To: design team
Subject: kick-off, six-axis robot arm for inspection cells

Builders of measuring cells want an arm that carries a tracked laser scanner over large panels. Their present arms are too short or leave loose leads where they catch on the work. We will build a floor-standing six-axis industrial robot arm, 400 a year, and ship each one with the scanner fitted.

**Work**
- Reach 2.00 m from the turning axis of the base to the wrist centre, with no blind sector round the base.
- Payload 8 kg, centred up to 200 mm ahead of the tool flange and 100 mm off its axis.
- At least 150°/s on the three arm axes and 300°/s on the three wrist axes.
- Return to a taught point within 0.2 mm at the flange.

**Fits**
- Tool flange to ISO 9409-1-80-6-M8. A tool's own lead, up to 16 mm thick, must pass through its centre.
- The scanner weighs 1.5 kg. Its socket takes a 44 by 64 mm bar, held by two M6 screws.
- Our existing cabinet supplies 400 V motor power and 24 V. Its leads end in a 32-contact heavy-duty plug, size 16B, and a 12-contact M23 plug.
- Four signal pairs and air at 8 bar for the buyer's use at the elbow.
- Floor space 750 by 600 mm, sockets included. Mass with scanner below 320 kg.

**Conditions**
- Workshop floor with dust and splashed coolant, two shifts. Base, motors and gear cases to IP67.
- When power fails, every axis holds its load. Someone at the base must be able to free any axis by hand.
- The arm still knows its position after a year switched off.

This is a mid-priced machine: buyers compare catalogue prices, but will pay for reach and reliability. We are a machine builder with a foundry and machine shop. At this volume we cannot pay for permanent dies, and we have no grinder for gear flanks.

---

**What full stretch asks of each joint**

The worst static case is the arm held level with 8 kg centred 200 mm ahead of the flange. I estimate 47 kg for the lower arm, 31 kg for the elbow, 21 kg for the forearm and 3 kg for the tool end. About the shoulder that gives 9.81 × (47×0.40 + 31×0.95 + 21×1.5 + 3×1.97 + 8×2.25), or about 1,020 N m. The elbow sees about 280 N m. Axis 5 carries 8 kg at 0.41 m and the tool end, 36 N m. Axis 6 carries 8×9.81×0.1 = 8 N m.

The link lengths follow from the reach: 150 mm forward to the shoulder, 900 mm of lower arm, then a forearm 938 mm long and 150 mm above the elbow. 150 + 900 + √(938² + 150²) = 2,000 mm.

**A forearm beside its own axis**

The tool's lead has to enter the flange from behind. A forearm in line with axis 4 would put the axis 5 drive across that path. I put the forearm's beam 103 mm to one side, so the space behind axis 6 stays open. The price is dead weight beside axis 4: at most 21×9.81×0.103 = 21 N m. With the payload swung out at right angles to it, axis 4 needs about 45 N m.

Motor 5 could sit at the elbow and drive through a long shaft. Moving its 1.9 kg back from 0.78 m would save the elbow 15 N m of a rated 410. That does not pay for a 0.9 m shaft and its gears, so the motor lies in the front of the beam.

A balancer at the shoulder is the other usual choice. The drive is rated at 1,400 N m against 1,020 static, so I leave it out.

**Iron below the elbow, aluminium above**

At 400 a year sand patterns pay and dies do not. Welded boxes would need separate bosses and stress relief before machining. The eight structural pieces are therefore sand castings with 1.2° of draft and 3 mm of stock.

Base, frame and lower arm are ductile iron. In aluminium, the lower arm's 9 mm wall would have to grow to 9×170/70 = 22 mm for equal stiffness, and would still weigh 93% as much. From the elbow outward the loads are small and a castable wall is stiff enough, so the lighter A356 wins. Both reducer seats in the lower arm are cut in one set-up, which keeps their axes parallel.

**Three big joints on bought reducers**

Axes 1 to 3 use cycloidal reducers whose own bearings carry the joint.

- Axis 1 needs a cable way. A hollow 57:1 reducer is driven through 39 and 96 teeth, 140:1 in all, with the 3.5 kW motor standing 135 mm behind the axis. A fixed pipe of 54 mm bore keeps oil from the 18.5 mm cable trunk. The drive gives 980 N m rated and 2,450 peak. Against roughly 180 kg m² at full stretch, the peak reaches 175°/s in about a quarter of a second.
- Axis 2 has the same motor on 150:1: 1,400 N m against 1,020.
- Axis 3 has 1.5 kW on 140:1: 410 N m against 280.

No blind sector means that a fixed stop will not do, because its own width takes away part of the turn. A 36 mm pin swings 22° each way, and a lug on the frame meets it at 183°. Peak torque gives 2,450/0.183 = 13.4 kN. The lug's lower edge pushes square to the leaning pin, about 60 mm beyond the slot's mouth, so the stress is 13,400/cos 22°×60/4,580 = 190 MPa. Normalised C45 yields at about 300 MPa. A crash at speed bends the pin, which is then replaced. At 175°/s the loaded arm brings ½×180×3.05² = 840 J; whether the pin stops it before the lug slips past must be worked out before release.

**Axis 4: a wide bore without ground teeth**

The forearm harness passes through axis 4 with its plugs on. The size 20 strain wave units that suit the wrist have input bores of 32 mm at most. I use a steel tube of 48 mm bore on two ball bearings 156 mm apart, driven by two spur stages, 15:120 and 14:98, or 56:1. Drive torque is 65 N m against 45. At the 150 N m peak the last mesh carries 150/0.0735 = 2,040 N on teeth 20 mm wide.

We cannot grind flanks, so the wheels are hobbed thin to allow for growth in hardening. The layshaft's bearings sit in eccentric bushes that set the output mesh. I estimate 1.7 minutes of play, which is 0.10 mm at a flange 200 mm off the axis.

**A wrist with two hollow joints**

Motor 5 turns a mitre pair ahead of an 80:1 strain wave reducer. Placed after it, the pair would carry up to 90 N m and pass on its full play; placed before, it carries only motor torque and its play is divided by 81. The drive gives 45 N m against 36. A plastic liner of 12 mm bore takes the 6 mm wrist harness through the fast shaft.

On axis 6 a housed motor like motor 5 would be 150 mm long and block the centre. A frameless motor, brake and resolver fit round a hollow shaft in 42 mm, ahead of a 50:1 unit. They give 17 N m against 8. A tube of 22 mm bore turns with the flange and carries the tool's lead.

**Cables, boards and covers**

The main harness rises through axis 1, arches over the shoulder and runs up inside the lower arm. It plugs onto the forearm harness in the elbow, and that onto the wrist harness, so the first two can each be replaced alone. The wrist harness is soldered to the drive of axis 6. The buyer's signals and air rise with the main harness as far as the frame, and run on outside in two clamped conduits.

Each motor has a resolver and a spring brake. A 2.6 Ah battery counts turns at 0.2 mA, so it lasts 2.6/0.0002 = 13,000 hours, about 18 months. It hangs on its own hatch. Six guarded buttons beside the sockets release the brakes. A freed axis 2 or 3 falls under its own load, so the arm must be slung first; a warning plate that says so has still to be drawn.

The buttons need 24 V, and with the cabinet's alone nobody could free a person whom the arm has pinned in a power failure. So each arm is to ship with a sealed 24 V battery box, which isn't in the model yet. It hangs on the cabinet's lead beside the base and has a 16B plug of its own. Plugged in where that lead was, it feeds only the brake board, and the motors stay dead if the mains return. Its primary lithium cells hold 1.5 Ah and are changed every five years. The largest brake takes 0.85 A, so they hold it open for 1.5/0.85 = 1.8 hours.

The covers that lie on gaskets are laser-cut sheet: steel on the base, aluminium on the moving links.

**Building it from the floor up**

Reducer 1 goes into the frame, which is lowered onto the base and bolted from inside. The lower arm is hung with both its reducers fitted, and motor 2 follows, because it covers the carrier's screws. The elbow and its gear train come next, then motor 3 and the forearm. The wrist is built on a bench, with its harness soldered on, and slid into the beam on four M6 screws. The other harnesses, boards and covers come last, then oil and the scanner on its plate and post.

**Check against the brief**

- Reach: met, 2,000 mm. All-round work: met, ±180°.
- Payload: met statically on every axis; axis 5 is the tightest, at 36 of 45 N m. Accelerations are to be tested.
- Speed: met by rating, 175°/s on axes 1 to 3 against 150; 360°/s on 4 and 5 and 500°/s on 6 against 300.
- Return within 0.2 mm: to be tested.
- Flange and lead: met, six M8 on 80 mm, and a 22 mm bore for 16 mm. The scanner's post narrows the way to 18 mm and turns it sharply sideways, so a thick lead there needs a trial.
- Scanner bar, cabinet plugs, signals and air: met, by a 44 by 64 mm post with two M6 screws, 32-contact 16B and 12-contact M23 sockets, and four pairs and a 6 mm hose to the elbow.
- Floor space: met, 676 by 512 mm of 750 by 600. Mass: estimated at 279 kg of 320, to be weighed.
- IP67 of base, gear cases and motors 1 to 3: to be tested. Motors 4 and 5 miss it by their unsealed Micro-Fit plugs, and motor 6 by the slit grommet in its cable duct; all three need sealed entries before release. The elbow's motor room only keeps off splashes, and the hollow arms are open.
- Holding without power: met; the smallest margin is on axis 4, 2×56 = 112 N m against 45. Hand release: met by the six buttons while the cabinet gives 24 V; missed in a power failure until the battery box is designed and added.
- Position after a year: met by calculation with a fresh battery, which lasts 18 months switched off.
- Two shifts: not shown. The life of reducers, gears, bearings and twisting harnesses has to be worked out for that duty.
- Price: not costed.

Other trade-offs: the dampers on axes 2 and 3 stop a slow overrun, not one at full speed, so a runaway arm can strike someone beyond its range. Before release, they and the lugs behind them must be enlarged until they stop the loaded arm from 175°/s, which may cost both axes some of their swing. The model still has the present dampers and lugs. Axes 4 and 6 rely on the controller for their limits. Only 1 mm separates the carrier screws of axis 3 from its motor.

design.py (build123d, millimetres) builds the pieces and their assembly, and ends with product, the parts list, where each made piece names the folder of its shop programs. Its other words: bodies: what moves as one, the first standing still; joins: how the copies of a body hold; joints: a tree, each at 0 in the pose drawn; holds_by: the pair that keeps a setting, or hand, or load; couples: gears, screws, belts and cables; followers: pushed along until they touch; order: each copy with the way it comes from, and how far; show: about six seconds of the product at work; stands: false if it is held, hung or bolted down; mounted: what a wall, door or bench holds; pushed: stays until it is moved on; carries: the load of its use; yearly: how many are made in a year; spec: the ratings, loads, sizes and flows of such a product; drives: what moves each axis; tools: tool points with their payload; unit: two parts of one bought reducer or screw; harnesses: wires and cables with their ends, holds and runs, cut to length; tolerances: datums, sizes and fits that matter, by piece. Part 1 of 5:

FILE: design.py
"""Six-axis industrial arm with a hollow wrist: 8 kg payload, 2.00 m reach, carrying a caged laser scanner."""
import math
from collections import defaultdict
from functools import cache
from itertools import combinations
from typing import NamedTuple

from build123d import *


O, X, Y, Z = Vector(), Vector(1, 0, 0), Vector(0, 1, 0), Vector(0, 0, 1)

# ---- Axes ----
SHOULDER = Vector(150, 0, 445)
ARM_LENGTH, ELBOW_OFFSET, FOREARM_LENGTH, WRIST_LENGTH = 900, 150, 938, 200
POSE = (0, -18, 3, 90, 0, 0)
RANGES = ((-180, 180), (-95, 155), (-180, 75), (-175, 175), (-120, 120), (-400, 400))
PAYLOAD = 8

# ---- Shop sizes ----
DRAFT, STOCK = 1.2, 3  # of sand castings
LEAD_IN, EDGE_BREAK = 0.8, 0.5
SLIP, TIGHT, PILOT_PLAY = 0.03, 0.03, 0.08  # off or on a shaft; off a pilot whose seat is milled
CLEAR = {3: 3.4, 4: 4.5, 5: 5.5, 6: 6.6, 8: 9, 10: 11, 12: 13.5}
PITCH = {3: 0.5, 4: 0.7, 5: 0.8, 6: 1, 8: 1.25, 10: 1.5, 12: 1.75}
HEAD = {3: 5.5, 4: 7, 5: 8.5, 6: 10, 8: 13, 10: 16, 12: 18}
THIN, THICK = 1.52, 2.66  # sheet, 16 and 12 gauge
GASKET, GASKET_GAP = 1, 0.85
SPONGE, SPONGE_GAP = 1.5, 1  # the base's gaskets are closed-cell NBR, ASTM D1056 2B1, soft enough to stay shut between the screws
O_CORD, FACE_CORD, FACE_GROOVE = 2, 3, 4  # O-rings in pilots and between faces, squeezed by a fifth
RING_LEAD, RING_LEAD_ANGLE = 3, 20  # length and slope of the lead-in for an O-ring, ISO 3601-2
DIAMOND_LAND, DIAMOND_WIDTH, DIAMOND_PLAY, DIAMOND_GRIP = 2.2, 6.4, 0.04, 0.01  # of a locating pin that only clocks, beside a pilot or a round dowel
DOWEL_POSITION = 0.05  # zone for the gear case's dowel holes, which are reamed in the set-up of its bearing seats
SHIM, RING_LUG, WASHER = 0.5, 0.8, 2  # each shim is chosen at assembly
NOTCH, NOTCH_DEPTH = 5, 3  # zero marks; they find the motor's turn, and the resolver finds the rest

# ---- Base ----
BASE_R, BASE_RIM, BASE_TOP, BASE_WALL = 205, 8, 159, 14
BASE_SEAT, BASE_CEILING = 155, 130  # the two faces of the wall under reducer 1
FLOOR_CIRCLE, FLOOR_HOLE, FOOT_HEIGHT = 490, 18.5, 35
FRONT_FOOT = [(170, -62, 0), (250, -56, 8), (276, -32, 8), (276, 32, 8), (250, 56, 8), (170, 62, 0)]
SIDE_FOOT = [(-186, -120, 0), (-182, -226, 8), (-158, -256, 8), (-88, -256, 8), (-52, -224, 8), (-44, -120, 0)]
FLUTES, FLUTE_FLOOR = 16, 124
BOX_BACK, BOX_HALF, BOX_TOP = -361, 150, 182
STOP_PIVOT, STOP_SEAT, STOP_TOP, STOP_D, STOP_SWING = Vector(183, 0, 105), 150, 246, 36, 22  # a soft pin: a crash bends it, and it is then changed
STOP_AXLE, STOP_RING = 12, 16  # the ring rubs in the slot, so that the pin stays where it is pushed
ZERO_POST, ZERO_POST_D, ZERO_POST_LENGTH = Vector(-197, 0, 165), 12, 50
DRAIN_R, DRAIN_ANGLE, DRAIN_LEVEL, DRAIN_D, DRAIN_RING = 52, 101.25, 142, 6, 14  # oil way from the lowest point of gear case 1
PIPE_D, PIPE_BORE, PIPE_RING, PIPE_TOP, PIPE_FLANGE, PIPE_CIRCLE = 60, 54, 165, 306, 92, 78

# ---- Frame ----
DRUM_R, DRUM_FOOT, DECK = 135, 183, 298
FRAME_NEAR, FRAME_FAR, FRAME_FLOOR = 66, 70, -38  # depths of the upright and of the floor of its pocket
UPRIGHT = [(-52, 250, 24), (120, 232, 24), (232, 277, 24), (315, 570, 124), (93, 570, 110), (-52, 425, 24)]
UPRIGHT_POCKET = [(-37, 312, 8), (227, 312, 12), (296, 554, 108), (99, 554, 96), (-37, 418, 10)]
MOTOR1_FACE, MOTOR2_FACE, REDUCER2_FACE = 310, -30, -66
GEAR1_FOOT, GEAR1_WIDTH, GEAR1_CIRCLE, BEARING1_FOOT = 267, 16, 92, 285
PILOT_DEPTH = 4  # of a carrier or shaft end in the link that it is bolted to
PIPE_SEAL_TOP, BOOT_D, BOOT_TOP = 305, 62, 324
STOP_LUG_FOOT, STOP_LUG_HALF = 218, 18  # meets the swung stop pin at 183 degrees
STOP_LUG = [(-202, 258, 0), (-199, STOP_LUG_FOOT, 4), (-168, STOP_LUG_FOOT, 4), (-162, 258, 0)]

# ---- Lower arm: z runs from axis 2 to axis 3 ----
ARM_PARTING, ARM_FACE, HUB_FACE, ARM_WALL = -155, -220, -205, 9
ARM_ROWS = [(0, 97, 63, -140, -203), (22, 96, 62, -138, ARM_FACE), (135, 93, 60, -119, ARM_FACE), (500, 82, 54, -131, ARM_FACE),
            (810, 72, 48, -143, ARM_FACE), (872, 70, 47, -145, ARM_FACE), (892, 69, 46, -146, -203)]  # z, half width, half face, inner y, outer y
ARM_BOSSES = [(205, 54), (400, 53), (625, 52)]
CORE_HOLES = [(56, 47, 21), (848, 35, 20)]  # z, half width, half height
ARM_WINDOWS, ARM_SADDLES, ARM_SADDLE_SEAT = [(170, 420), (535, 775)], (360, 565), -200
ARM_STRIKERS = [(68, 94, 103, 147, -109), (50, 73.5, 768, 817, -129)]  # pads that meet the dampers: x and z from and to, and their top
GAUGE2, GAUGE3, GAUGE_D = Vector(0, 0, -129), Vector(63, 0, 63), 6  # a gauge pin passes both links at zero

# ---- Elbow housing: x runs forward from axis 3 ----
ELBOW_NEAR, ELBOW_FAR, ELBOW_BACK, SHELF = 110, 92, -101, 99
GEAR_BACK, GEAR_FRONT, NOSE_PLATE, NOSE_FRONT = 50, 170, 182, 250
BELLY_FRONT = 124
ELBOW_SIDE = [(-100, -60, 40), (-70, -105, 36), (85, -105, 40), (BELLY_FRONT + STOCK, -88, 18), (BELLY_FRONT + STOCK, -5, 15), (GEAR_FRONT + 5.5, 8, 18),
              (GEAR_FRONT + 5.5, 255, 18), (80, 255, 24), (56, 165, 40), (56, SHELF + 4, 8), (-100, SHELF + 4, 18)]
MOTOR_ROOM = [(-91, -58, 28), (-66, -96, 26), (82, -96, 28), (116, -82, 12), (116, -55, 12), (38, 90, 12), (-91, 90, 12)]
GEAR_ROOM = [(-102, 30, 52), (20, 30, 40), (80, 110, 50), (80, 230, 78), (-60, 230, 58), (-102, 120, 60)]  # y, z
NOSE_EDGE = [(-106, -32, 8), (6, -32, 8), (88, 30, 20), (88, 215, 20), (60, 248, 20), (-78, 248, 20), (-106, 215, 20)]
NOSE_BOLTS = [(-94, 34), (-20, 21), (66, 50), (74, 208), (46, 235), (-58, 233), (-94, 180)]
NOSE_DOWELS = [(-88, 208), (74, 76)]
REDUCER3_FACE, MOTOR3_FACE = -110, -74
MOTOR3_WALL = 7  # round the motor's pilot, where it holds the oil of reducer 3
GEAR_LIP, GEAR_LIP_DEPTH, GEAR_LIP_ENDS = -98, 12, (50, 140)  # widens the land for the nose's sealant beside the layshaft wheel
LAY_ANGLE, MOTOR4_RADIUS = 234, 72
BEARING4_BACK, WHEEL4_BACK, GEAR4_BACK, COLLAR_BACK, COLLAR_FRONT, LAY_FRONT = 76, 90, 148, 168, 218, 184
TUBE_BORE, TUBE_CIRCLE, GEAR4_CIRCLE = 48, 71, 86
BUSH_D, BUSH_THROW = 34, 0.1  # eccentric bushes, pressed in at the angle that gives the output mesh its backlash

# ---- Forearm: x as in the elbow housing, z from axis 4 ----
HUB_BACK, HUB_WALL, HUB_R, HUB_FOOT, BEAM_FRONT, BEAM_MIDDLE = 254, 278, 75, -95, 812, -103
HUB_ROWS = [(HUB_BACK - 8, HUB_R + 1, 52), (390, HUB_R - 3, 44), (570, 48, 24)]  # x, radius, half width in the beam
HUB_SIDE = [(HUB_BACK - 6, -100, 0), (560, -100, 0), (560, -53, 0), (430, -42, 70), (397, 0, 20), (384, 80, 0), (HUB_BACK - 6, 80, 0)]
BEAM_ROWS = [(HUB_BACK - 5, 60, -58, -146), (400, 59, -55, -149), (560, 56, -50, -152), (700, 54, -50, -153), (BEAM_FRONT + 5, 54, -50, -154)]  # x, half width, top, bottom
BEAM_FLOOR, BEAM_CLIPS = -140, (430, 530)
WRIST_BOLTS = (61, 22)

# ---- Wrist: x from axis 5 ----
WRIST_R, WRIST_TOP, WRIST_BOTTOM = 54, -68, -159
WRIST_BACK, WRIST_FLANGE, MOTOR5_FACE, WRIST_DUCT = BEAM_FRONT - FOREARM_LENGTH, 16, -80, -151
REDUCER5_BACK, WRIST_BORE, LINER_FOOT, LINER_D, LINER_BORE, GAUGE5 = -80, 64, -141.5, 15, 12, 59
BUFFER5, BUFFER5_SIZE = Vector(-72, 0, -58), (12, 70, 10)  # meets the tilt housing at 123 degrees
BUFFER5_PROUD = 5  # ahead of its pad, so that it has room to give
TILT_FOOT, TILT_FLOOR, TILT_STEP, TILT_TOP = -66, -54, -45, -28
TILT_ROWS = [(0, 43, -24, -70), (50, 39, -24, -70), (98, 37, -23, -64), (126, 38, -14, -60), (156, 30, -8, -50)]  # x, half width, top, bottom
DRUM6_R, DRUM6_RING, DRUM6_BACK, DRUM6_FRONT = 52, 106, 113, 186
SEAL6_X, BEARING6_X, BRAKE6_X, RESOLVER6_X, STATOR6_X, STATOR6_END, CASE6_FLANGE, REDUCER6_X = 112, 117, 122, 135, 144, 164, 162, 168
KIT_BORE, KIT_D, STATOR6_D, CASE6_D, BRAKE6_CIRCLE, BRAKE6_EARS = 42, 62, 60, 76, 69, 3
LEAD_CIRCLE, LEAD_ANGLES = 77, {"resolver": 252, "brake": 270, "stator": 288}
WAVE_D, WAVE_CIRCLE, WAVE_RING, OUTPUT_D, OUTPUT_BORE, OUTPUT_CIRCLE = 90, 83, 13, 72, 44, 62  # strain wave units, size 20
WAVE_CORD, WAVE_O_RINGS = 1.5, {"Wave unit case ring": 76, "Wave unit output ring": 49}  # middle diameters
FLANGE_D, FLANGE_CIRCLE, FLANGE_RECESS = 100, 80, 50  # ISO 9409-1-80-6-M8

# ---- Scanner: x from the tool flange ----
ADAPTER, POST_WIDTH, POST_HEIGHT, POST_CORNER, POST_LENGTH, POST_SLOPE = 10, 44, 64, 3, 105, 10
CAGE_MIDDLE, CAGE_R, STRUT_D, POD_D = 225, 122, 12, 68

# ---- Hoses and harness ----
HOSE_D, HOSE_PITCH, CLAMP_SIZE, CLAMP_SCREWS = 15.875, 17, (70, 24, 12), 26
HARNESS_D, FOREARM_BUNDLE, WRIST_BUNDLE, SADDLE_WIDTH, SADDLE_END, CLIP_HEIGHT = 18.5, 8, 6, 16, 6, 13


class Gear(NamedTuple):
    module: float
    teeth: int
    shift: float = 0
    backlash: float = 0.12  # taken off each tooth

    @property
    def r(self):
        return self.module * self.teeth / 2

    @property
    def tip(self):
        return self.module * (self.teeth + 2 + 2 * self.shift)


PINION1, GEAR1 = Gear(2, 39), Gear(2, 96)
PINION4, WHEEL4 = Gear(0.8, 15, 0.3, 0.02), Gear(0.8, 120, -0.3, 0.08)
LAY_PINION, GEAR4 = Gear(1.5, 14, 0.3, 0.01), Gear(1.5, 98, -0.3, 0.05)
MITRE, MITRE_WIDTH, MITRE_BORE, MITRE_TOE, MITRE_BACK, HUB5_D = Gear(1.5, 24, 0, 0.04), 6, 22, -15, -25, 30  # ahead of reducer 5, so at the motor's torque


class Servo(NamedTuple):
    """A servomotor: z = 0 is the face of its flange, and the shaft points to -z."""
    name: str
    rating: str
    kg: float
    side: float
    length: float
    flange: float
    pilot: float
    circle: float
    screw: int
    shaft: float
    shaft_length: float
    key: float
    sockets: tuple  # for power with brake, and for the resolver: the plug, and the middle of its mouth


LARGE = Servo("Large motor", "400 V 3.5 kW 11 N m, to 5000 rpm, brake 24 V 22 N m", 16, 130, 295, 13, 110, 145, 8, 24, 43, 8,
              (("M23 6", Vector(-18, 81, 215)), ("M23 12", Vector(18, 81, 215))))
MEDIUM = Servo("Elbow motor", "400 V 1.5 kW 4.8 N m, to 5000 rpm, brake 24 V 9 N m", 7.5, 100, 215, 11, 95, 115, 8, 19, 35, 6,
               (("M17 7", Vector(-14, 63, 115)), ("M17 12", Vector(14, 63, 115))))
SMALL = Servo("Small motor", "400 V 400 W 1.3 N m, to 6000 rpm, brake 24 V 2 N m", 1.9, 60, 150, 8, 50, 70, 5, 14, 25, 0,
              (("Micro-Fit 2x3", Vector(0, 36, 94)), ("Micro-Fit 2x5", Vector(0, 36, 116))))


class Reducer(NamedTuple):
    """A two-stage cycloidal reducer: z = 0 is the face of its carrier. Bolt rings are size, circle and count."""
    name: str
    rating: str
    ratio: int
    kg: float
    flange_d: float
    pilot_d: float
    carrier_d: float
    bore: float
    length: float
    flange: tuple
    case_bolts: tuple
    carrier_bolts: tuple
    crank_r: float
    input_r: float


REDUCER1 = Reducer("Reducer 1", "hollow, 980 N m", 57, 17.5, 246, 199, 176, 60.4, 73, (8, 28), (10, 224, 16), (12, 136, 9), 63, 38)
REDUCER2 = Reducer("Reducer 2", "1600 N m", 150, 20, 238, 190, 164, 44, 88, (25, 49), (10, 216, 16), (12, 136, 12), 47, 14)
REDUCER3 = Reducer("Reducer 3", "412 N m", 140, 6.3, 159, 124, 104, 32, 66, (12, 30), (6, 143, 16), (10, 74, 6), 30, 9)


class Wave(NamedTuple):
    """A hollow strain wave unit on a crossed roller bearing: z = 0 is the back of its flexspline."""
    name: str
    rating: str
    ratio: int
    kg: float
    length: float
    cup: float
    bore: float
    screw: int


REDUCER5 = Wave("Reducer 5", "61 N m mean, 96 N m peak, 187 N m tilting", 80, 0.81, 28, 20, MITRE_BORE, 5)
REDUCER6 = Wave("Reducer 6", "24 N m mean, 39 N m peak, 93 N m tilting", 50, 0.56, 20, 15, 32, 4)
WAVE_HUB, OUTPUT5_TOP, FLANGE_BACK = 6, REDUCER5_BACK + REDUCER5.length, REDUCER6_X + REDUCER6.length


class Ring(NamedTuple):
    """A bearing, bush, lip seal or shim."""
    name: str
    bore: float
    d: float
    width: float


BEARING1, SEAL1 = Ring("61815", 75, 95, 10), Ring("Pipe seal", PIPE_D, 75, 8)
BEARING4_REAR, BEARING4_FRONT, LAY_BEARING = Ring("61812", 60, 78, 10), Ring("61918", 90, 125, 18), Ring("6001", 12, 28, 8)
SEAL4_REAR, SEAL4_FRONT = Ring("Rear tube seal", 60, 72, 8), Ring("Front tube seal", 90, 115, 9)
BEARING5, SEAL5, WAVE_SEAL = Ring("6804", 20, 32, 7), Ring("Wrist seal", 20, 26, 4), Ring("Wave unit seal", OUTPUT_D, 77, 3)
BEARING6, ROTOR_SEAL = Ring("6706", 30, 37, 4), Ring("Rotor seal", 35, 42, 4)  # the seal keeps the reducer's grease from motor and brake
SEAL6, BUSH6 = Ring("Hose tube seal", 25, 32, 4), Ring("Hose tube bush", 25, 28, 5)
TUBE_SHIM, LAY_SHIM, ROTOR_SHIM = Ring("Tube shim", 72, 78, SHIM), Ring("Layshaft shim", 23, 28, SHIM), Ring("Rotor shim", 34, 37, SHIM)  # take up end play
TILT_SHIM, PINION_SHIM = Ring("Tilt shaft shim", 27, 32, SHIM), Ring("Pinion shim", MITRE_BORE, 26, SHIM)  # set the mitre pair
BEARING5_LOW, BEARING5_HIGH = BEAM_MIDDLE + MITRE_BACK - BEARING5.width, REDUCER5_BACK + REDUCER5.cup + 1.5
OUTPUT_SEALS = {unit: Ring(f"{unit.name} output seal", unit.carrier_d, unit.carrier_d + 10, width) for unit, width in ((REDUCER1, 4), (REDUCER2, 6), (REDUCER3, 3))}
FACE_RINGS = {REDUCER2: 80, REDUCER3: 93}  # middle diameters of the O-rings under the carriers


# ======== Places and features ========

def on(point, up, across=None):
    """The plane through a point that looks along up."""
    return Plane(point, x_dir=across or (Y if abs(up.X) > 0.9 else X), z_dir=up)


def polar(r, angle):
    return r * math.cos(math.radians(angle)), r * math.sin(math.radians(angle))


def circle_of(d, count, start=0.0):
    return [polar(d / 2, start + 360 * k / count) for k in range(count)]


def oblong(u0, u1, v0, v1, r):
    return [(u0, v0, r), (u1, v0, r), (u1, v1, r), (u0, v1, r)]


def grid(us, vs):
    return [(u, v) for u in us for v in vs]


def both(size):
    return -size, size


def anticlockwise(points):
    return points if sum(p[0] * q[1] - p[1] * q[0] for p, q in zip(points, points[1:] + points[:1])) > 0 else points[::-1]


def flipped(points):
    """The same places, seen from the other side."""
    return [(u, -v, *rest) for u, v, *rest in points]


def corners(points):
    """Start, middle and end of the arc at each corner (u, v, radius) of a closed outline."""
    arcs = []
    for k, (u, v, r) in enumerate(points):
        corner = Vector(u, v)
        back, ahead = ((Vector(*points[n % len(points)][:2]) - corner).normalized() for n in (k - 1, k + 1))
        half = math.radians(back.get_angle(ahead)) / 2
        leg = r / math.tan(half)
        arcs.append((corner + back * leg, corner + (back + ahead).normalized() * (r / math.sin(half) - r) if r else corner, corner + ahead * leg))
    return arcs


def outline(points, plane=Plane.XY):
    """A sketch of straight lines and rounded corners."""
    arcs = corners(anticlockwise(points))
    with BuildSketch(plane, mode=Mode.PRIVATE) as sketch:
        with BuildLine():
            for (start, middle, end), following in zip(arcs, arcs[1:] + arcs[:1]):
                if (end - start).length > 1e-4:
                    ThreePointArc(start, middle, end)
                if (following[0] - end).length > 1e-4:
                    Line(end, following[0])
        make_face()
    return sketch.sketch.face()


def spin(profile, plane=Plane.XY, mode=Mode.ADD):
    """Revolves points (r, z, corner radius if any) about the normal of a plane."""
    section = outline([(*p, 0)[:3] for p in profile], Plane(plane.origin, x_dir=plane.x_dir, z_dir=-plane.y_dir))
    return revolve(section, Axis(plane.origin, plane.z_dir), mode=mode, clean=mode != Mode.PRIVATE)


def sleeve(bore, d, z0, z1, plane=Plane.XY, mode=Mode.ADD):
    spin([(bore / 2, z0), (d / 2, z0), (d / 2, z1), (bore / 2, z1)], plane, mode)


def boss(d, height, plane, edge=2, mode=Mode.ADD):
    """A round boss with draft."""
    spin([(0, 0), (d / 2 + height * math.tan(math.radians(2 * DRAFT)), 0), (d / 2, height, edge), (0, height)], plane, mode)


def slab(points, plane, front, back=0, edge=0, mode=Mode.ADD):
    """An outline drawn to both sides of a parting plane, with draft and rounded edges."""
    with BuildPart(mode=Mode.PRIVATE) as part:
        for reach, side, seen in ((front, plane, points), (back, on(plane.origin, -plane.z_dir, plane.x_dir), flipped(points))):
            if reach:
                extrude(outline(seen, side), reach, taper=DRAFT)
                if edge:
                    fillet(part.faces().sort_by(Axis(O, side.z_dir))[-1].edges(), edge)
    add(part.part, mode=mode)


class Seat(NamedTuple):
    """A round recess or faced spot, from its floor up. A fit is finish-cut and has a lead-in; cored is the hole that is there before."""
    name: str
    floor: Plane
    d: float
    depth: float
    cored: float = 0
    fit: bool = False
    lead_in: bool = True

    def tools(self):
        r, lead = self.d / 2, [(self.d / 2, self.depth - LEAD_IN), (self.d / 2 + LEAD_IN, self.depth)]
        return [spin([(0, 0), (r, 0), *(lead if self.fit and self.lead_in else [(r, self.depth)]), (0, self.depth)], self.floor, Mode.PRIVATE)]


class Pocket(NamedTuple):
    """A milled pocket or flat, from its floor up; band is the width to clear where its middle is open."""
    name: str
    floor: Plane
    points: list
    depth: float
    band: float = 0

    def tools(self):
        return [extrude(outline(self.points, self.floor), self.depth, mode=Mode.PRIVATE)]


class Mouth(NamedTuple):
    """The sloping lead-in round a pocket that an O-ring enters; face is the pocket's rim."""
    name: str
    face: Plane
    points: list

    def tools(self):
        return [extrude(outline(self.points, self.face.offset(-RING_LEAD)), RING_LEAD + 1, taper=-RING_LEAD_ANGLE, mode=Mode.PRIVATE)]


class Groove(NamedTuple):
    """A round groove for an O-ring in a face, from its floor up; d is its middle."""
    name: str
    floor: Plane
    d: float
    depth: float

    def tools(self):
        return [spin(oblong((self.d - FACE_GROOVE) / 2, (self.d + FACE_GROOVE) / 2, 0, self.depth, 0), self.floor, Mode.PRIVATE)]


class Holes(NamedTuple):
    """Holes into a face: drilled, twist drilled, flat-bottomed, reamed, reamed to the end, or bored."""
    name: str
    face: Plane
    points: list
    d: float
    depth: float
    kind: str = "drilled"

    @property
    def drill(self):
        return (round(self.d - (0.2 if self.d < 13 else 0.5), 1), self.depth + 2) if self.kind in ("reamed", "bored") else (self.d, self.depth)

    def tools(self):
        return drills(self, {"flat": 180, "bored": 180, "twist drilled": 118}.get(self.kind, 140))


class Taps(NamedTuple):
    """Tapped holes into a face; fine is the pitch of a fine thread."""
    name: str
    face: Plane
    points: list
    d: float
    depth: float
    fine: float = 0

    @property
    def pitch(self):
        return self.fine or PITCH[self.d]

    @property
    def drill(self):
        return round(self.d - self.pitch + 0.01, 1), self.depth + math.ceil(2 * self.pitch)

    @property
    def threads(self):
        return [{"male": False, "d": self.d, "pitch": self.pitch, "from": self.face.from_local_coords((u, v, 0)),
                 "to": self.face.from_local_coords((u, v, -self.depth))} for u, v in self.points]

    def tools(self):
        return drills(self, 140)


def drills(holes, point):
    d, depth = holes.drill
    steps = [(holes.d / 2, -holes.depth), (d / 2, -holes.depth)] if d < holes.d else []
    tool = spin([(0, 0), (holes.d / 2, 0), *steps, (d / 2, -depth), (0, -depth - d / 2 * math.tan(math.radians(90 - point / 2)))], mode=Mode.PRIVATE)
    return [holes.face.location * Pos(u, v) * tool for u, v in holes.points]


def machine(cuts):
    if cuts:
        add([tool for feature in cuts for tool in feature.tools()], mode=Mode.SUBTRACT)


def blind_bosses(*sets):
    """Dents a core behind tapped holes, so that they end in metal."""
    for taps in sets:
        for point in taps.points:
            boss(2.6 * taps.d, taps.drill[1], on(taps.face.from_local_coords((*point, -5)), -taps.face.z_dir), mode=Mode.SUBTRACT)


def casting(shape, core, cuts):
    with BuildPart() as part:
        add(shape)
        add(core, mode=Mode.SUBTRACT)
        machine(cuts)
    return part.part


def grooved(d, bore, z):
    """The steps of a shank of diameter d up to the end of the groove at z, whose O-ring lies against a bore."""
    return (d, z - 0.75 * O_CORD), (bore - 1.6 * O_CORD, z + 0.75 * O_CORD)


class Turned(NamedTuple):
    """A turned piece along z. Outside and inside are steps (diameter, where it ends), from start on."""
    start: float
    outside: list
    inside: list = ()
    edge: float = EDGE_BREAK

    def contour(self, inside=False):
        """Points (r, z) along one side, with each proud edge broken."""
        steps, way = (self.inside, -1) if inside else (self.outside, 1)
        radii = [-way * math.inf, *(d / 2 for d, _ in steps), -way * math.inf]
        points, z0 = [], self.start
        for k, (_, z1) in enumerate(steps):
            before, r, after = radii[k:k + 3]
            first, last = (min(self.edge, max(way * (r - other), 0)) if r else 0 for other in (before, after))
            points += [(r - way * first, z0), (r, z0 + first), (r, z1 - last), (r - way * last, z1)]
            z0 = z1
        return [p for p, q in zip(points, points[1:] + [(-1, 0)]) if math.dist(p, q) > 1e-6]

    @property
    def end(self):
        return self.outside[-1][1]

    def revolve(self):
        spin(self.contour() + (self.contour(True)[::-1] if self.inside else [(0, self.end), (0, self.start)]))


def turned(shape, cuts=()):
    with BuildPart() as part:
        shape.revolve()
        machine(cuts)
    return part.part


def tooth_gap(gear, plane=Plane.XY, size=1.0):
    """The gap that a 20 degree hob rolls out between two teeth, centred on +x."""
    m, slope = gear.module, math.radians(20)
    root, nose = gear.r + (gear.shift - 1.25) * m, 0.25 * m
    flank = lambda v: math.pi * m / 4 + gear.backlash / 2 + (v - gear.r - gear.shift * m) * math.tan(slope)
    heel = flank(root + nose) - nose / math.cos(slope)
    hob = [(heel + u, root + nose + v) for u, v in (polar(nose, -a) for a in range(20, 91, 5))]
    hob += [(flank(v), v) for v in (root + nose + k * m / 25 for k in range(56))]
    side = []
    for r in (root + m * h for h in (0, 0.06, 0.2, 0.45, 0.8, 1.25, 1.75, 2.35)):
        reached = [(s, u, v) for u, v in hob if v <= r + 1e-9 for s in both(math.sqrt(max(r * r - v * v, 0)))]
        side.append(polar(r * size, math.degrees(max(math.atan2(s, v) - (s - u) / gear.r for s, u, v in reached))))
    other = [(u, -v) for u, v in side]
    with BuildSketch(plane, mode=Mode.PRIVATE) as sketch:
        with BuildLine():
            Spline(side)
            Spline(other)
            ThreePointArc(side[0], (root * size, 0), other[0])
            ThreePointArc(side[-1], (math.hypot(*side[-1]), 0), other[-1])
        make_face()
    return sketch.sketch.face()


def cut_teeth(gear, z0, z1):
    gap = extrude(tooth_gap(gear, Plane.XY.offset(z0)), z1 - z0, dir=Z, mode=Mode.PRIVATE)
    with PolarLocations(0, gear.teeth):
        add(gap, mode=Mode.SUBTRACT)


def meshed(gear, turn, toward, mate):
    """How far the mate is turned to mesh with a gear, from which it lies at the angle toward."""
    return toward + 180 - (180 - (toward - turn) * gear.teeth) % 360 / mate.teeth


def keyway(bore, key, low=False):
    """Width of a DIN 6885 keyway, for the usual key or the low one, and how far it reaches from the axis."""
    return key, bore / 2 + ({5: 1.2} if low else {5: 2.3, 6: 2.8, 8: 3.3})[key]


def cut_keyway(bore, key, z0, z1, low=False):
    width, reach = keyway(bore, key, low)
    extrude(outline(oblong(0, reach, *both(width / 2), 0), Plane.XY.offset(z0)), z1 - z0, mode=Mode.SUBTRACT)


class Cover(NamedTuple):
    """A sheet cover on a gasket: its seat, its edge, the opening under it, its screws, and its own holes (u, v, d) and cut-outs."""
    name: str
    seat: Plane
    edge: list
    opening: list
    screws: list
    m: int = 5
    t: float = THICK
    holes: list = ()
    cutouts: list = ()
    sponge: bool = False

    @property
    def under(self):
        return self.seat.offset(SPONGE_GAP if self.sponge else GASKET_GAP)

    @property
    def top(self):
        return self.under.offset(self.t)

    @property
    def taps(self):
        return Taps(f"{self.name} screws", self.seat, self.screws, self.m, 2 * self.m + 1)

    @property
    def screw_holes(self):
        return [(u, v, CLEAR[self.m]) for u, v in self.screws]

    @property
    def blank(self):
        return self.t, self.edge, [*self.screw_holes, *self.holes], self.cutouts

    @property
    def gasket(self):
        return SPONGE if self.sponge else GASKET, self.edge, self.screw_holes, [self.opening]


def plate(t, edge, holes, cutouts=()):
    with BuildPart() as part:
        with BuildSketch():
            add(outline(edge))
            for u, v, d in holes:
                with Locations((u, v)):
                    Circle(d / 2, mode=Mode.SUBTRACT)
            for points in cutouts:
                add(outline(points), mode=Mode.SUBTRACT)
        extrude(amount=t, dir=Z)
    return part.part


def bolt_ring(bolts):
    return circle_of(bolts[1], bolts[2], 180 / bolts[2])


def carrier_ring(reducer):
    return circle_of(*reducer.carrier_bolts[1:])


def carrier_dowel(reducer):
    """Between two carrier screws, on the carrier's face."""
    return [polar(reducer.carrier_bolts[1] / 2, 180 / reducer.carrier_bolts[2])]


def motor_ring(motor):
    return circle_of(motor.circle, 4, 45)


def carrier_seat(reducer, face, grip, cored):
    """What a link needs to take a reducer's carrier on a wall as thick as grip."""
    return [Seat("Face round the carrier", face.offset(PILOT_DEPTH), reducer.carrier_d + 34, STOCK + 1, reducer.carrier_d),
            Seat("Carrier pilot", face, reducer.carrier_d, PILOT_DEPTH, cored, True),
            Holes("Carrier screws", face, carrier_ring(reducer), CLEAR[reducer.carrier_bolts[0]], grip + 1),
            Holes("Carrier dowel", face, carrier_dowel(reducer), 8, 10, "reamed")]


def carrier_groove(reducer, face):
    return Groove("Groove for the O-ring", face.offset(-0.8 * FACE_CORD), FACE_RINGS[reducer], 0.8 * FACE_CORD)


def case_seat(reducer, face, cored):
    """What a link needs to take a reducer's case; face lies under the case's flange."""
    return [Seat("Face for the reducer", face, reducer.flange_d + 22, STOCK + 5, cored),
            Seat("Case pilot", face.offset(reducer.flange[1] - reducer.length - 3), reducer.pilot_d, reducer.length - reducer.flange[1] + 3, cored, True),
            Taps("Case screws", face, bolt_ring(reducer.case_bolts), reducer.case_bolts[0], 2 * reducer.case_bolts[0])]


def oil_port(face, depth):
    return [Holes("Oil plug seat", face.offset(6), [(0, 0)], 18, 6, "flat"), Holes("Oil way", face, [(0, 0)], 9, depth), Taps("Oil port", face, [(0, 0)], 10, 10, 1)]


def clamp_taps(face):
    return Taps("Hose clamp screws", face, grid(both(CLAMP_SCREWS), [0]), 5, 8)


SADDLE_SPAN = 20  # from the middle of a saddle to each screw


def saddle_seat(face):
    return [Pocket("Saddle seat", face, oblong(*both(SADDLE_SPAN + 12), *both(14), 10), STOCK + 1), Taps("Saddle screws", face, grid(both(SADDLE_SPAN), [0]), 5, 10)]


def zero_notch(face, r, depth=NOTCH_DEPTH):
    """A notch in a rim of radius r, on the plane's x."""
    return Pocket("Zero mark", face.offset(-depth), oblong(r - NOTCH_DEPTH, r + 10, *both(NOTCH / 2), NOTCH / 2), depth)


def damper_place(axis, angle, along, aside, y):
    """Where a damper stands beside the lower arm, when that lies at an angle from +z toward +x; the plane's y points away from the arm."""
    c, s = polar(1, angle)
    return on(axis + Vector(along * s + aside * c, y, along * c - aside * s), -Y, Vector(s, 0, c) * math.copysign(1, -aside))


DAMPER_SIZE, DAMPER_SCREWS, DAMPER_BACK = (44, 26, 30), grid(both(12), [0]), 22


def damper_lug(face, height):
    """With a wall behind the damper, which takes the blow in place of the screws."""
    ends, side = both(DAMPER_SIZE[0] / 2 + 2), DAMPER_SIZE[1] / 2
    slab(oblong(*ends, -side - 2, side + DAMPER_BACK / 2, 6), face.offset(-height), height + STOCK)
    slab(oblong(ends[0] - 1, ends[1] + 1, side - STOCK - 1, side + DAMPER_BACK + 1, 6), face.offset(-height), height + DAMPER_SIZE[2] - 2, edge=3)


def damper_seat(face):
    return [Pocket("Damper seat", face, oblong(*both(35), -19, DAMPER_SIZE[1] / 2, 10), DAMPER_SIZE[2]), Taps("Damper screws", face, DAMPER_SCREWS, 6, 14)]


# ======== Base ========

POWER_SOCKET, SIGNAL_SOCKET, USER_SOCKET, AIR_SOCKET = (-88, 0), (20, 5), (-22, -22), (-22, 18)  # on the connector plate
RELEASE_BUTTONS = grid((66, 98), (-36, -8, 20))
POWER_STUDS, POWER_CUTOUT = grid(both(16), both(51.5)), (17.5, 43)  # heavy-duty housing, size 16B
BOTTOM = Cover("Bottom plate", on(Z * BASE_RIM, -Z),
               [(-360, -149, 4), (-139, -149, 4), (-80, -204, 200), (204, -204, 204), (204, 204, 204), (-80, 204, 200), (-139, 149, 4), (-360, 149, 4)],
               [(-347, -136, 6), (-133, -136, 6), (-75, -191, 185), (191, -191, 191), (191, 191, 191), (-75, 191, 185), (-133, 136, 6), (-347, 136, 6)],
               [*grid((-335, -185), both(142.5)), (-353.5, 0), *(polar(197.5, a) for a in (-96, -48, 0, 48, 96))], sponge=True)
CONNECTOR_PLATE = Cover("Connector plate", on((BOX_BACK, 0, 92), -X), oblong(*both(138), *both(74), 8), oblong(*both(120), *both(56), 12), grid((-129, 0, 129), both(65)),
                        holes=[(*SIGNAL_SOCKET, 20.3), *((*point, 16.3) for point in (USER_SOCKET, AIR_SOCKET, *RELEASE_BUTTONS))],
                        cutouts=[oblong(*(POWER_SOCKET[0] + u for u in both(POWER_CUTOUT[0])), *both(POWER_CUTOUT[1]), 3)], sponge=True)
LID = Cover("Base lid", on((-278, 0, BOX_TOP), Z), oblong(*both(72), *both(128), 8), oblong(*both(55), *both(111), 12), grid(both(64), (-120, 0, 120)), sponge=True)
HATCH = Cover("Battery hatch", on((-316, -BOX_HALF - 1, 84), -Y), oblong(*both(39), *both(66), 6), oblong(*both(23), *both(50), 10), grid(both(31), both(58)), sponge=True)
STOP_SOCKET = on((STOP_PIVOT.X, 0, STOP_SEAT), Z)
REDUCER1_AT = on(Z * BASE_SEAT, Z)
BASE_UNDER = on(Z * BASE_CEILING, -Z)
EARTH_LUG = on((-170, -120, 40), -Z)
DRAIN_MOUTH, DRAIN_WAY = on((*polar(DRAIN_R, DRAIN_ANGLE), BASE_SEAT), Z), Vector(polar(1, DRAIN_ANGLE))
BASE_PORT = on(DRAIN_WAY * 145 + Z * DRAIN_LEVEL, DRAIN_WAY, Z)
PIPE_SCREWS = circle_of(PIPE_CIRCLE, 3)
BASE_PIN_HOLES = Holes("Pin holes", on(Z * (FOOT_HEIGHT + STOCK), Z), [(u, v) for u, across in ((262, 20), (-100, 240), (-134, 242)) for v in both(across)], 8.5, FOOT_HEIGHT + 8)  # also hold it on the mill


def foot_rib(root, tip):
    """A rib that falls from the drum's shoulder at root to a foot at tip."""
    along = Vector(*tip) - Vector(*root)
    floor = on((*root, FOOT_HEIGHT - 5), Z, along.normalized())
    loft([outline(oblong(-20, along.length, *both(9), 5), floor), outline(oblong(-18, 0, *both(6), 4), floor.offset(90))], ruled=True)


@cache
def base_shape():
    rim = Plane.XY.offset(BASE_RIM)
    with BuildPart() as part:
        spin([(0, BASE_RIM), (BASE_R + 1, BASE_RIM), (BASE_R - 1, 94, 8), (180, 122, 12), (100, 152, 6), (97, BASE_TOP + STOCK), (0, BASE_TOP + STOCK)])
        flute = loft([outline(oblong(106, 200, *both(7), 6), Plane.XY.offset(FLUTE_FLOOR)), outline(oblong(101, 205, *both(12), 11), Plane.XY.offset(BASE_TOP))], ruled=True, mode=Mode.PRIVATE)
        with PolarLocations(0, FLUTES, 180 / FLUTES):
            add(flute, mode=Mode.SUBTRACT)
        box = [(BASE_RIM, 6, -100, 1), (128, 3.7, -146, -2), (BOX_TOP - 8, 2.7, -177, -3), (BOX_TOP + STOCK, 2, -188, -12)]
        loft([outline(oblong(BOX_BACK - back, front, *both(BOX_HALF + side), 8), Plane.XY.offset(z)) for z, back, front, side in box], ruled=True)
        slab(oblong(BOX_BACK + 2, -273, -BOX_HALF - 7, -130, 6), rim, 148, edge=2)  # pad under the hatch
        for foot in (FRONT_FOOT, SIDE_FOOT, flipped(SIDE_FOOT)):
            slab(foot, rim, FOOT_HEIGHT + 2 - BASE_RIM, BASE_RIM + STOCK)
        spin([(0, BASE_RIM), (BASE_R + 2, BASE_RIM), (BASE_R + 4, -STOCK), (0, -STOCK)], mode=Mode.SUBTRACT)  # room for the bottom plate
        slab(oblong(-250, 0, *both(BOX_HALF + 3), 0), Plane.XY.offset(-STOCK), BASE_RIM + STOCK, mode=Mode.SUBTRACT)
        slab(BOTTOM.edge, BOTTOM.seat, STOCK)  # stock on its seat
        for side in both(1):
            foot_rib((182, 36 * side), (252, 38 * side))
            foot_rib((-56, 176 * side), (-80, 240 * side))
            foot_rib((-134, 146 * side), (-160, 238 * side))
        slab(oblong(-38, 32, *both(56), 30), STOP_SOCKET.offset(STOCK - 120), 120, edge=2)
        slab(oblong(95, 148, *both(13), 3), on(Z * (FLUTE_FLOOR - 4), Z, DRAIN_WAY), 34, edge=2)  # rib round the oil way
        for u, v in BASE_PIN_HOLES.points:
            boss(16, 10, on((u, v, -STOCK - 1), Z), mode=Mode.SUBTRACT)
    return part.part


@cache
def base_core():
    """The room inside the base, with its prints."""
    inside = BASE_R - BASE_WALL
    with BuildPart() as part:
        spin([(0, -30), (inside - 2, -30), (inside, BASE_RIM), (inside - 2, 86, 8), (168, 108, 10), (90, 111, 6), (86, BASE_CEILING - STOCK, 3),
              (27, BASE_CEILING - STOCK), (25, 200), (0, 200)])
        slab(oblong(-40, 32, *both(52), 28), on(STOP_SOCKET.offset(-20).origin, -Z), 60, edge=6, mode=Mode.SUBTRACT)
        box = [(-30, -110, -2), (BASE_RIM, -110, 0), (108, -150, -3), (BOX_TOP - 12, -192, -5)]
        loft([outline(oblong(BOX_BACK + BASE_WALL - side, front, *both(BOX_HALF - BASE_WALL + side), 8), Plane.XY.offset(z)) for z, front, side in box], ruled=True)
        slab(LID.opening, LID.seat.offset(-16), 45)
        extrude(outline(CONNECTOR_PLATE.opening, CONNECTOR_PLATE.seat.offset(-25)), 40)
        slab(oblong(BOX_BACK - 45, BOX_BACK - 2, *both(128), 6), Plane.XY.offset(BASE_RIM), 150)
        slab(oblong(*both(10), -10, 22, 8), EARTH_LUG.offset(-18), 18 + STOCK, mode=Mode.SUBTRACT)
        boss(28, 24, on(ZERO_POST + Z * 10, -Z), 4, Mode.SUBTRACT)
        blind_bosses(LID.taps, CONNECTOR_PLATE.taps)
    return part.part


FOOT_CUTS = [
    *(Pocket("Rear sole", on(O, -Z), oblong(-200, -30, y - 75, y + 75, 26), STOCK + 1) for y in both(195)),
    Holes("Floor bolt seats", on(Z * (FOOT_HEIGHT + STOCK), Z), circle_of(FLOOR_CIRCLE, 3), 36, STOCK, "flat"),
    Holes("Floor bolt holes", on(Z * FOOT_HEIGHT, Z), circle_of(FLOOR_CIRCLE, 3), FLOOR_HOLE, FOOT_HEIGHT + STOCK + 0.5, "flat"),
]
STOP_AXLE_END, STOP_AXLE_LENGTH = on(STOP_PIVOT + X * 30, X), 60
STOP_SLOT = ((STOP_SEAT - STOP_PIVOT.Z) * math.sin(math.radians(STOP_SWING)) + STOP_D / 2) / math.cos(math.radians(STOP_SWING))
STOP_OPENING = oblong(*both(STOP_D / 2 + 0.1), *both(STOP_SLOT), 16)
BASE_JIG_HOLES = [Holes("Stop pin pivot", STOP_AXLE_END.offset(1), [(0, 0)], STOP_AXLE, STOP_AXLE_LENGTH + 1, "reamed to the end"),
                  Holes("Oil way", BASE_PORT, [(0, 0)], 9, 96, "twist drilled"), oil_port(BASE_PORT, 0)[2]]
BASE_CUTS = [
    Pocket("Front sole", on(O, -Z), oblong(170, 290, *both(75), 26), STOCK + 1),
    Seat("Bottom plate seat, drum", BOTTOM.seat, 2 * BASE_R + 3, STOCK + 1, 2 * (BASE_R - BASE_WALL)),
    Pocket("Bottom plate seat, box", BOTTOM.seat, oblong(BOX_BACK - 26, -100, *both(BOX_HALF + 2), 26), STOCK + 1, 40),
    Seat("Face under the carrier screws", BASE_UNDER, 164, STOCK + 1, 50),
    Taps("Pipe screws", BASE_UNDER, PIPE_SCREWS, 5, 10), BOTTOM.taps,
    Holes("Earth lug", EARTH_LUG.offset(STOCK + 1), [(0, 0)], 24, STOCK + 1, "flat"), Taps("Earth screw", EARTH_LUG, [(0, 0)], 5, 11),
    *carrier_seat(REDUCER1, REDUCER1_AT, BASE_SEAT - BASE_CEILING + STOCK, 50),
    Seat("Pipe bore", on(Z * (BASE_CEILING - 1), Z), PIPE_D + 0.1, BASE_SEAT - BASE_CEILING + 1, 50, True),
    Seat("Seat for the drain's O-ring", DRAIN_MOUTH.offset(-0.8 * O_CORD), DRAIN_RING, 0.8 * O_CORD), Holes("Drain", DRAIN_MOUTH, [(0, 0)], DRAIN_D, BASE_SEAT - DRAIN_LEVEL),
    Pocket("Stop boss", STOP_SOCKET, oblong(*both(42), *both(62), 26), STOCK + 1), Pocket("Stop pin slot", STOP_SOCKET.offset(-69), STOP_OPENING, 69),
    Mouth("Lead-in for the stop pin's O-ring", STOP_SOCKET, STOP_OPENING),
    Pocket("Oil plug seat", on(BASE_PORT.origin - Z * 10, Z, DRAIN_WAY), oblong(0, 22, *both(24), 10), 24),
    Holes("Zero post", on((ZERO_POST.X, 0, BOX_TOP), Z), [(0, 0)], ZERO_POST_D, BOX_TOP - ZERO_POST.Z, "reamed"),
    Pocket("Lid seat", LID.seat, oblong(-100, 100, *both(152), 26), STOCK + 1, 50), LID.taps,
    Pocket("Connector face", CONNECTOR_PLATE.seat, oblong(*both(165), *both(104), 26), 7, 60), CONNECTOR_PLATE.taps,
    Pocket("Hatch seat", HATCH.seat, oblong(*both(56), *both(90), 26), 7), Pocket("Hatch opening", HATCH.seat.offset(-21), HATCH.opening, 21), HATCH.taps,
]


def make_base():
    return casting(base_shape(), base_core(), [*BASE_CUTS, *FOOT_CUTS, BASE_PIN_HOLES, *BASE_JIG_HOLES])


# ======== Frame ========

MOTOR1_AT = on((-PINION1.r - GEAR1.r, 0, MOTOR1_FACE), Z)
MOTOR2_AT = on(SHOULDER + Y * MOTOR2_FACE, Y, -Z)
REDUCER2_AT = on(SHOULDER + Y * REDUCER2_FACE, -Y)
CARRIER2_GRIP = 22
FRAME_DAMPERS = [damper_place(SHOULDER, RANGES[1][0], 125, -109, -107), damper_place(SHOULDER, RANGES[1][1], 125, 109, -107)]
FRAME_CLAMPS = [on((0, DRUM_R - 3, 226), Y, Z), on((16, 3 - DRUM_R, 256), -Y, Z).rotated((0, -35, 0))]
TRUNK_SADDLE = on((0, -HARNESS_D / 2, 375), Y)
SHOULDER_SADDLE = on((205, 10, 562), Z)


@cache
def frame_shape():
    with BuildPart() as part:
        spin([(0, DRUM_FOOT - 9), (DRUM_R - 8, DRUM_FOOT - STOCK), (DRUM_R, DRUM_FOOT + 8, 4), (DRUM_R, 276, 8), (DRUM_R - 20, DECK - 2, 8), (0, DECK + 4)])
        slab(UPRIGHT, Plane.XZ, FRAME_NEAR, edge=16)
        slab(UPRIGHT, Plane.XZ, 0, FRAME_FAR, 5)
        slab(oblong(-204, -60, 254, MOTOR1_FACE + 5, 8), Plane.XZ, 68, 68, 4)  # pinion box under motor 1
        slab(STOP_LUG, Plane.XZ, STOP_LUG_HALF, STOP_LUG_HALF)
        slab(oblong(0, 26, DRUM_FOOT + 2, 200, 3), Plane.XZ.offset(120), 18)  # pad at the foot of the drum
        boss(188, 12, REDUCER2_AT.offset(PILOT_DEPTH + STOCK - 12))
        slab(oblong(SHOULDER_SADDLE.origin.X - 28, SHOULDER_SADDLE.origin.X + 28, 528, SHOULDER_SADDLE.origin.Z + STOCK, 5), Plane.XZ, 6, 24)
        for face in FRAME_DAMPERS:
            damper_lug(face, 46)
        slab(oblong(*both(23), 20, 46, 6), FRAME_DAMPERS[0].offset(-46), 58)  # runs the upper lug into the deck
        for face in FRAME_CLAMPS:
            slab(oblong(*both(37), *both(14), 6), face.offset(-24), 25 + STOCK)
    return part.part


@cache
def frame_core():
    """Gear chamber, pinion chamber and the pocket for motor 2, with their prints."""
    with BuildPart() as part:
        extrude(outline(UPRIGHT_POCKET, Plane.XZ.offset(-FRAME_FLOOR)), FRAME_FLOOR - FRAME_FAR)
        slab(UPRIGHT_POCKET, Plane.XZ.offset(-FRAME_FAR), 0, 30)
        boss(180, MOTOR2_FACE + STOCK - FRAME_FLOOR, on(SHOULDER + Y * FRAME_FLOOR, Y), mode=Mode.SUBTRACT)
        slab(oblong(-45, 33, *both(13), 6), TRUNK_SADDLE.offset(-28), 28 + STOCK, mode=Mode.SUBTRACT)
        slab(oblong(-45, 40, 300, BOOT_TOP + 1, 4), Plane.XZ.offset(1 - FRAME_FLOOR), 0, 78, mode=Mode.SUBTRACT)  # collar for the trunk's boot
        extrude(outline(oblong(-24, 18, *both(24), 16), Plane.XY.offset(405)), 125)  # way out for the arm's harness
        spin([(0, 140), (94, 143), (96, DRUM_FOOT - 9), (96, 221), (103, 228, 4), (103, 288, 3), (44, 288), (44, 290), (28, 292), (28, BOOT_TOP + 8), (0, BOOT_TOP + 8)])
        spin([(0, -48), (50, -47, 3), (52, 8), (50, 38), (0, 40)], MOTOR1_AT)
    return part.part


FILLERS = [on((-10, y, DECK - 3), Z) for y in both(87)]  # to fill and vent gearbox 1; they also hold the frame on the mill
FILLER_CUTS = [oil_port(face, 12)[1:] for face in FILLERS]
SHOULDER_TAPS = saddle_seat(SHOULDER_SADDLE)[1]
FRAME_CUTS = [
    *(Pocket("Oil plug seat", on(face.origin + Z * 11 - side * 11, side), oblong(*both(22), *both(11), 10), 45) for face, side in zip(FILLERS, (-Y, Y))),
    *case_seat(REDUCER1, on(Z * DRUM_FOOT, -Z), 188), zero_notch(on(Z * STOP_LUG_FOOT, -Z, -X), -ZERO_POST.X),
    Seat("Gear bearing seat", on(Z * (BEARING1_FOOT + BEARING1.width + 1), -Z), BEARING1.d, 8, 52, True),  # the bearing floats, clear of the floor
    Seat("Pipe seal seat", on(Z * PIPE_SEAL_TOP, -Z), SEAL1.d, 9, 52, True), Seat("Boot seat", on(Z * (BOOT_TOP + 2), -Z), BOOT_D, BOOT_TOP + 2 - PIPE_SEAL_TOP, 52, True),
    Pocket("Face for motor 1", MOTOR1_AT, oblong(-80, 66, *both(80), 10), 6, 60), Seat("Pilot of motor 1", MOTOR1_AT.offset(-8), LARGE.pilot, 8, 100, True),
    Taps("Screws of motor 1", MOTOR1_AT, motor_ring(LARGE), LARGE.screw, 14),
    Pocket("Saddle seat on the roof", on(SHOULDER_SADDLE.origin + Z * 11 - Y * 18, Y), oblong(*both(40), *both(11), 10), 80),
    *carrier_seat(REDUCER2, REDUCER2_AT, CARRIER2_GRIP, 0), carrier_groove(REDUCER2, REDUCER2_AT), Seat("Way for the input gear", REDUCER2_AT.offset(-30), 50, 30),
    *(cut for face in FRAME_DAMPERS for cut in damper_seat(face)), Holes("Gauge hole", on(SHOULDER + GAUGE2 - Y * FRAME_NEAR, -Y), [(0, 0)], GAUGE_D, 12),
    Seat("Face for motor 2", MOTOR2_AT, 190, STOCK + 1), Seat("Pilot of motor 2", MOTOR2_AT.offset(-8), LARGE.pilot, 8, 0, True),
    Holes("Carrier screw heads", MOTOR2_AT, carrier_ring(REDUCER2), 20, MOTOR2_FACE - REDUCER2_FACE - CARRIER2_GRIP, "flat"),
    Taps("Screws of motor 2", MOTOR2_AT, motor_ring(LARGE), LARGE.screw, 14), *saddle_seat(TRUNK_SADDLE),
    *(cut for face in FRAME_CLAMPS for cut in (Pocket("Hose clamp seat", face, oblong(*both(42), *both(34), 10), STOCK + 2), clamp_taps(face))),
    *oil_port(FRAME_PORT := on((-160, 66, 274), Y), 30),
]


def make_frame():
    return casting(frame_shape(), frame_core(), sum(FILLER_CUTS, [*FRAME_CUTS, SHOULDER_TAPS]))


# ======== Lower arm ========

ARM_HUBS = [(REDUCER2, on(Y * (REDUCER2_FACE - REDUCER2.flange[1]), Y), 101, 68),
            (REDUCER3, on((0, REDUCER3_FACE - REDUCER3.flange[1], ARM_LENGTH), Y), 72, 33)]  # reducer, its seat, radius of hub and dome
ARM_CLAMPS = [on((2, ARM_FACE - 3, 140), -Y), on((4, ARM_FACE - 3, 765), -Y).rotated((0, 28, 0))]
ARM_PORTS = [on((side * (reducer.flange_d / 2 + 2.5), face.origin.Y + reducer.flange[1] - reducer.length + 3, face.origin.Z), X * side)
             for reducer, face, _, _ in ARM_HUBS for side in both(1)]  # with the arm level, one of each pair drains and the other fills and vents
ARM_EARTH = on((20, ARM_SADDLE_SEAT, 402), Y)
ARM_GAUGES = [on(gauge + Vector(0, ARM_PARTING + 14, z), Y, gauge.normalized()) for gauge, z in ((GAUGE2, 0), (GAUGE3, ARM_LENGTH))]
ARM_SADDLE_FACES = [on((0, ARM_SADDLE_SEAT, z), Y) for z in ARM_SADDLES]

def arm_section(z, half, flat, inner, outer, wall=0):
    """Across the lower arm: a box, widest at the parting, with broad chamfers beside its outer face."""
    side = [(half - 1 - wall, inner - wall, 7 - wall / 3), *([] if wall else [(half, ARM_PARTING, 0)]), (half - 1 - wall, -182 + wall / 2, 8), (flat - wall / 2, outer + wall, 10)]
    return outline(side + [(-u, v, r) for u, v, r in side[::-1]], Plane.XY.offset(z))


def oval(half_width, half_height):
    end = 0.6 * half_height
    half = [(half_width, -0.7 * half_height, end), (half_width, 0.7 * half_height, end), (0, 1.1 * half_height, 2 * half_width)]
    return half + [(-u, -v, r) for u, v, r in half]


@cache
def lower_arm_shape():
    parting = Plane.XZ.offset(-ARM_PARTING)
    with BuildPart() as part:
        loft([arm_section(*row) for row in ARM_ROWS], ruled=True)
        for reducer, face, r, dome in ARM_HUBS:
            rim, top = reducer.flange_d / 2 + 2, face.origin.Y + STOCK
            spin([(0, top), (rim - 1, top), (rim, ARM_PARTING), (rim - 0.2, ARM_PARTING - 6, 3), (r + 1, -174, 6), (r, HUB_FACE, 9), (dome, HUB_FACE, 4),
                  (dome / 2, ARM_FACE + 1, dome), (0, ARM_FACE + 1)], on(Z * face.origin.Z, Y))
        slab(oblong(*both(ARM_HUBS[0][2] + 5), *both(15), 1), on(Y * -166, -Y), 33)  # flats for the vise
        for z, x in ARM_BOSSES:
            for side in both(x):
                boss(20, 16, on((side, ARM_FACE + 14, z), -Y))
        for face in ARM_CLAMPS:
            slab(oblong(*both(38), *both(15), 6), face.offset(-6), 6)
        for z, *size in CORE_HOLES:
            slab(oval(*size), on((0, ARM_FACE - 1, z), Y), 5, mode=Mode.SUBTRACT)
        for face in ARM_PORTS:
            inner, outer = (face.offset(by).origin.X for by in (-30, 2))
            slab(oblong(inner, outer, face.origin.Z - 13, face.origin.Z + 13, 5), parting, ARM_PARTING - face.origin.Y + 13, edge=3)
        for x0, x1, z0, z1, top in ARM_STRIKERS:
            for side in both(1):
                slab(oblong(side * x0, side * x1, z0, z1, 4), parting, 12, top - ARM_PARTING)
        for face in ARM_GAUGES:
            slab(oblong(-20, 7, *both(7), 6), face.offset(ARM_PARTING - face.origin.Y), face.origin.Y - ARM_PARTING, 3)
    return part.part


@cache
def lower_arm_core():
    """The room inside the arm and the cups for both reducers, with their prints."""
    with BuildPart() as part:
        loft([arm_section(*row, ARM_WALL) for row in [(30, *ARM_ROWS[1][1:]), *ARM_ROWS[2:-2], (866, *ARM_ROWS[-2][1:])]], ruled=True)
        spin([(0, -166), (90, -166, 4), (89, HUB_FACE + ARM_WALL, 6), (0, HUB_FACE + ARM_WALL - 10)], on(O, Y))
        for reducer, face, _, _ in ARM_HUBS:
            floor = reducer.flange[1] - reducer.length - 12
            spin([(0, 5), (reducer.flange_d / 2 + 5, 5), (reducer.flange_d / 2 + 3, floor, 12), (0, floor)], face, Mode.SUBTRACT)
            spin([(0, 30), (reducer.pilot_d / 2 - 4, 30), (reducer.pilot_d / 2 - STOCK, 0), (reducer.pilot_d / 2 - 4, floor + 12, 3), (0, floor + 12)], face)
        for face in ARM_SADDLE_FACES:
            slab(oblong(*both(28), *both(12), 8), face.offset(-12), 12 + STOCK, mode=Mode.SUBTRACT)
        boss(16, 12 + STOCK, ARM_EARTH.offset(-12), mode=Mode.SUBTRACT)
        for z0, z1 in ARM_WINDOWS:
            slab(oblong(*both(44), z0, z1, 34), Plane.XZ.offset(160), 0, 70)
        for z, width, height in CORE_HOLES:
            slab(oval(width - 6, height - 6), on((0, HUB_FACE + 4, z), -Y), 45)
    return part.part


ARM_JIG_HOLES = [Taps("Equipment bosses", on(Y * (ARM_FACE - 2), -Y), [(side, z) for z, x in ARM_BOSSES for side in both(x)], 6, 6), *map(clamp_taps, ARM_CLAMPS),
                 *(cut for face in ARM_PORTS for cut in oil_port(face, 28)[1:])]
LOWER_ARM_CUTS = [
    *(cut for reducer, face, _, _ in ARM_HUBS for cut in case_seat(reducer, face, 0)),
    *(cut for face in ARM_SADDLE_FACES for cut in saddle_seat(face)), *(Holes("Gauge hole", face, [(0, 0)], GAUGE_D, 18) for face in ARM_GAUGES),
    Pocket("Earth lug", ARM_EARTH, oblong(*both(12), *both(11), 10), STOCK + 1), Taps("Earth screw", ARM_EARTH, [(0, 0)], 5, 11),
    *(Pocket("Oil plug seat", on(face.origin - Y * 10, Y, face.z_dir), oblong(0, 22, *both(28), 10), 32) for face in ARM_PORTS),
]


def make_lower_arm():
    return casting(lower_arm_shape(), lower_arm_core(), LOWER_ARM_CUTS + ARM_JIG_HOLES)


# ======== Elbow housing and its nose ========

AXIS4_PLANE = on(Z * ELBOW_OFFSET, X)
LAY_RADIUS, STAGE4 = LAY_PINION.r + GEAR4.r, PINION4.r + WHEEL4.r
MOTOR4_ANGLE = LAY_ANGLE - math.degrees(math.acos((LAY_RADIUS ** 2 + MOTOR4_RADIUS ** 2 - STAGE4 ** 2) / (2 * LAY_RADIUS * MOTOR4_RADIUS)))
LAY_PLANE = on(AXIS4_PLANE.from_local_coords(polar(LAY_RADIUS, LAY_ANGLE)), X)
BUSH_PLANE = on(LAY_PLANE.from_local_coords(polar(BUSH_THROW, LAY_ANGLE + 90)), X)
MOTOR4_AT = on(AXIS4_PLANE.from_local_coords((*polar(MOTOR4_RADIUS, MOTOR4_ANGLE), GEAR_BACK)), -X, -Y)
REDUCER3_AT, MOTOR3_AT, CARRIER3_GRIP = on(Y * REDUCER3_FACE, -Y), on(Y * MOTOR3_FACE, Y, -X), 17
NOSE_SEAT = on(X * GEAR_FRONT, X)
ELBOW_DAMPERS = [damper_place(O, 180 - RANGES[2][1], 105, -89, -127), damper_place(O, 180 - RANGES[2][0], 110, 89, -127)]
HARNESS_GLAND, ELBOW_USER, ELBOW_AIR = (-55, 56), (62, 66), (22, 69)  # on the side cover
SIDE_COVER = Cover("Elbow side cover", on(Y * ELBOW_FAR, Y),
                   [(-95, 57, 20), (-95, -95, 10), (73, -95, 14), (121, 44, 20), (121, 82, 12), (81, 100, 24), (-66, 100, 24)],
                   [(-80, 56, 12), (-80, -81, 10), (62, -81, 10), (107, 48, 10), (107, 72, 8), (78, 85, 12), (-61, 85, 12)],
                   [(-87, -86), (-87.5, -15), (-86, 54), (-58, 92), (10, 92.5), (78, 92), (114, 58), (92, -18), (64, -88)], 4, THIN,
                   [(*HARNESS_GLAND, 32.3), (*ELBOW_USER, 16.3), (*ELBOW_AIR, 16.3)])
REAR_COVER = Cover("Elbow rear cover", on((ELBOW_BACK, -8, 34), -X), oblong(*both(82), *both(54), 8), oblong(*both(67), *both(39), 10), grid((-74.5, 0, 74.5), both(46.5)), 4)
SHELF_FACE = on(Z * SHELF, Z)
SHELF_GROMMETS, GROMMET_D, HOOD_SCREWS = [(-45, 14), (-62, -18)], 24, grid((-70, 15), [64])
HOOD_TAPS = Taps("Hood screws", SHELF_FACE, HOOD_SCREWS, 4, 9)
HOSE_INLETS = on((BELLY_FRONT, -50, -66), X), grid(both(14.5), [0])
GUARD_FACE, GUARD_SCREWS = on((GEAR_BACK, 0, ELBOW_OFFSET), -X, -Y), [polar(49, a) for a in (70, 130, 190)]
NOSE_CLAMP = on((NOSE_PLATE, -50, -14), X)
NOSE_PORTS = [on((NOSE_PLATE, y, z), X) for y, z in ((-5, 37), (-89, 100))]  # to drain; to fill up to its level
